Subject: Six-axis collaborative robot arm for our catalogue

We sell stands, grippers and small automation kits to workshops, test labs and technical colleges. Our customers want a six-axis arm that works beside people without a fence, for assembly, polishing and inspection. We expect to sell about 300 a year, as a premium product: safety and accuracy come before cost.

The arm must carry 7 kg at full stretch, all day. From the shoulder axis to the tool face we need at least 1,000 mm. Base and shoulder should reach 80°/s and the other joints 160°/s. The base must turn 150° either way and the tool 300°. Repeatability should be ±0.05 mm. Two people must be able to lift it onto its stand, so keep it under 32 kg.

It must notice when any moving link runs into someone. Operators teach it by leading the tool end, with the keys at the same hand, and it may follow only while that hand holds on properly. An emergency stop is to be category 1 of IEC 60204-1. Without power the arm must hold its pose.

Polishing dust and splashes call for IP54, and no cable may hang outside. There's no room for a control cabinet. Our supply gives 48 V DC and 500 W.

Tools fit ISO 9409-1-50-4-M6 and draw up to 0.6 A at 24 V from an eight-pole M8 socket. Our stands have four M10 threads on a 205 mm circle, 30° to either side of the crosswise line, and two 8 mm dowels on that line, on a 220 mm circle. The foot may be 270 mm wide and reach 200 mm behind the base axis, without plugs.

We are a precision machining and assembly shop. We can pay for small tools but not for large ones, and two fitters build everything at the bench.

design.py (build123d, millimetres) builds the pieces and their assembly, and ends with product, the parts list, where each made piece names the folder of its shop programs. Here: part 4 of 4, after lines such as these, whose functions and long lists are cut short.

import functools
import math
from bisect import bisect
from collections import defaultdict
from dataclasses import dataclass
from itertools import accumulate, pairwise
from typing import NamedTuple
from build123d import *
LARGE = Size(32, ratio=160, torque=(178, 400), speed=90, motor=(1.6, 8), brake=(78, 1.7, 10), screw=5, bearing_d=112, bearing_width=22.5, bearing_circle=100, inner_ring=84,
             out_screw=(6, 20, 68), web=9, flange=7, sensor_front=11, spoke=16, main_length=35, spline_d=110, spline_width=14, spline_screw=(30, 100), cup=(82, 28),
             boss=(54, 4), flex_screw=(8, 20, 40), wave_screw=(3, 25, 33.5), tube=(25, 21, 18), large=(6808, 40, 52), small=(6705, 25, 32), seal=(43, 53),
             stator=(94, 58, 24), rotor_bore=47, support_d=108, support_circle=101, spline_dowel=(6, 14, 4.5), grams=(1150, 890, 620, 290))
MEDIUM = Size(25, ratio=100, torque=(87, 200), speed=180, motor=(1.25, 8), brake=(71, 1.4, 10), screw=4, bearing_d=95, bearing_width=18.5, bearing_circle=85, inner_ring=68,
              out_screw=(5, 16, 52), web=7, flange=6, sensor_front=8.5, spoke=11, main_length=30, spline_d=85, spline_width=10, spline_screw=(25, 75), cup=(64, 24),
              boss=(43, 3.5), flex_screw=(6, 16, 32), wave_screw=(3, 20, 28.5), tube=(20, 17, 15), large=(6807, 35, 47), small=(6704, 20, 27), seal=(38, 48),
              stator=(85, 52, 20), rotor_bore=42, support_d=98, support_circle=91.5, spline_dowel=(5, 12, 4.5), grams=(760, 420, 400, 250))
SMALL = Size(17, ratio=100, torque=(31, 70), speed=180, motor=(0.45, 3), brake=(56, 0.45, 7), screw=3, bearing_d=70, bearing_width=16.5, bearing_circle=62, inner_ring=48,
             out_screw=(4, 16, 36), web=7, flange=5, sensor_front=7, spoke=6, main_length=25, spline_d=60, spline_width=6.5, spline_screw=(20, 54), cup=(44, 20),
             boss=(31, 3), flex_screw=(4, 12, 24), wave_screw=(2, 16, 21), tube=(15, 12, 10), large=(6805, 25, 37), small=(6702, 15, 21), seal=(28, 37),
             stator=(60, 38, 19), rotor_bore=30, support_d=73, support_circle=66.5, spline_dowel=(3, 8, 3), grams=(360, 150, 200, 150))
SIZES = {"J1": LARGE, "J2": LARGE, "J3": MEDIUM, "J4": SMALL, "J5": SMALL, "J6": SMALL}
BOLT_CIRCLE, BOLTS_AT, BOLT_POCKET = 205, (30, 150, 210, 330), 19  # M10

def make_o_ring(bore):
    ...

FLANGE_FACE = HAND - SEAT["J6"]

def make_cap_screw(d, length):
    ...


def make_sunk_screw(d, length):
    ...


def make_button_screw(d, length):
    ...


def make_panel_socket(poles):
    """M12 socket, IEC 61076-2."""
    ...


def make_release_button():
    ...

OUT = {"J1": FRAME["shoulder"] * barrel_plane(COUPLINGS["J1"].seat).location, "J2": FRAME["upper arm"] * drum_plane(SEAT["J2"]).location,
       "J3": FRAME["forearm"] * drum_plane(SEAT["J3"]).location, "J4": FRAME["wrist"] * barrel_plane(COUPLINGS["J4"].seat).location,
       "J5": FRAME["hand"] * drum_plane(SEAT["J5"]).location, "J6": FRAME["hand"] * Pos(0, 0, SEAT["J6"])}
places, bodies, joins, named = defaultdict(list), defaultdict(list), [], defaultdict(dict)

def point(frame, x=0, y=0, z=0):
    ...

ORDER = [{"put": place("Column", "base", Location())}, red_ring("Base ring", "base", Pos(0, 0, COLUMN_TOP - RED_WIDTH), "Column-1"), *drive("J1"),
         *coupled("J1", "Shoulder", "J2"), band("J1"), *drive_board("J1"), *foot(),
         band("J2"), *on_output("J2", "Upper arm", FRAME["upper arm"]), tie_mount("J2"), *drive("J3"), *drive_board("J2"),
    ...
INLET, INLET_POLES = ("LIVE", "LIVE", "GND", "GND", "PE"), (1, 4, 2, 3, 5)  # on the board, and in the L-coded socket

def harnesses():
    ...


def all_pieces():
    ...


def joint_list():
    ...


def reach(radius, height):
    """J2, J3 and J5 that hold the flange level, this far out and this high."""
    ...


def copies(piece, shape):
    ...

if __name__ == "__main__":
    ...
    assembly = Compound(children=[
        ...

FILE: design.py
        *copies("Power inlet", make_panel_socket(len(INLET))),  # Power inlet
        *copies("Stop socket", make_panel_socket(8)),  # Stop socket
        *copies("Cell socket", make_panel_socket(12)),  # Cell socket
        *copies("Release button", make_release_button()),  # Release button
        *copies("Ethernet socket", make_panel_socket(8)),  # Ethernet socket
        *copies("Screw M8x20", make_cap_screw(8, 20)),  # Screw M8x20
        *copies("Screw M3x25", make_cap_screw(3, 25)),  # Screw M3x25
        *copies("Screw M5x30", make_cap_screw(5, 30)),  # Screw M5x30
        *copies("Screw M5x35", make_cap_screw(5, 35)),  # Screw M5x35
        *copies("Screw M3x8", make_cap_screw(3, 8)),  # Screw M3x8
        *copies("Screw M3x10", make_cap_screw(3, 10)),  # Screw M3x10
        *copies("Screw M3x6", make_cap_screw(3, 6)),  # Screw M3x6
        *copies("Screw M6x16", make_cap_screw(6, 16)),  # Screw M6x16
        *copies("Button screw M3x8", make_button_screw(3, 8)),  # Button screw M3x8
        *copies("Sunk screw M3x8", make_sunk_screw(3, 8)),  # Sunk screw M3x8
        *copies("Screw M3x5", make_cap_screw(3, 5)),  # Screw M3x5
        *copies("Button screw M3x6", make_button_screw(3, 6)),  # Button screw M3x6
        *copies("Screw M6x20", make_cap_screw(6, 20)),  # Screw M6x20
        *copies("Sunk screw M5x16", make_sunk_screw(5, 16)),  # Sunk screw M5x16
        *copies("Screw M3x20", make_cap_screw(3, 20)),  # Screw M3x20
        *copies("Screw M4x25", make_cap_screw(4, 25)),  # Screw M4x25
        *copies("Screw M4x30", make_cap_screw(4, 30)),  # Screw M4x30
        *copies("Screw M5x16", make_cap_screw(5, 16)),  # Screw M5x16
        *copies("Screw M4x12", make_cap_screw(4, 12)),  # Screw M4x12
        *copies("Screw M2x16", make_cap_screw(2, 16)),  # Screw M2x16
        *copies("Screw M3x16", make_cap_screw(3, 16)),  # Screw M3x16
        *copies("Screw M4x16", make_cap_screw(4, 16)),  # Screw M4x16
        *copies("Sunk screw M3x12", make_sunk_screw(3, 12)),  # Sunk screw M3x12
        *copies("Screw M4x35", make_cap_screw(4, 35)),  # Screw M4x35
        *copies("O-ring 110", make_o_ring(110)),  # O-ring 110
        *copies("O-ring 103", make_o_ring(103)),  # O-ring 103
        *copies("O-ring 87", make_o_ring(87)),  # O-ring 87
        *copies("O-ring 85.5", make_o_ring(LARGE.groove_d)),  # O-ring 85.5
        *copies("O-ring 69.5", make_o_ring(MEDIUM.groove_d)),  # O-ring 69.5
        *copies("O-ring 49.5", make_o_ring(SMALL.groove_d)),  # O-ring 49.5
    ])

    product = {
        "name": "Six-axis collaborative robot arm, 7 kg",
        "yearly": 300,
        "pieces": all_pieces(),
        "bodies": bodies,
        "joins": joins,
        "tolerances": {"together": [["Shoulder", "Coupling disc 32"], ["Wrist", "Coupling disc 17"]]},
        "joints": joint_list(),
        "couples": [{"follows": f"{name} rotor", "drive": name, "ratio": -s.ratio, "between": named[name]["wave"] + named[name]["flexspline"], "unit": True}
                    for name, s in SIZES.items()],
        "drives": [{"joint": name, "by": named[name]["stator"] + named[name]["rotor"], "rated": s.torque[0], "peak": s.torque[1], "speed": s.speed, "brake": True}
                   for name, s in SIZES.items()],
        "tools": [{"on": "Tool flange-1", "at": point(OUT["J6"], z=FLANGE_FACE), "payload_kg": 7}],
        "harnesses": harnesses(),
        "order": ORDER,
        "show": [{"move": {"J1": -45, **reach(600, 280)}, "seconds": 1},
                 {"move": reach(600, 110), "seconds": 0.7},
                 {"move": reach(600, 300), "seconds": 0.7},
                 {"move": {"J1": 20, "J2": -45, "J3": -25, "J4": 70, "J5": 15, "J6": 180}, "seconds": 1.8},
                 {"move": {"J1": 130, "J4": 0, "J6": 90, **reach(560, 300)}, "seconds": 2},
                 {"move": reach(560, 110), "seconds": 0.7},
                 {"move": dict.fromkeys(SIZES, 0), "seconds": 2.2}],
        "stands": False,
        "mounted": ["Foot-1"],
        "spec": {"grams": 27000, "volts": 48, "watts": 500, "ip": 54, "mates": [["Tool flange-1", "PCD 50"], ["Foot-1", f"PCD {BOLT_CIRCLE}"]]},
    }
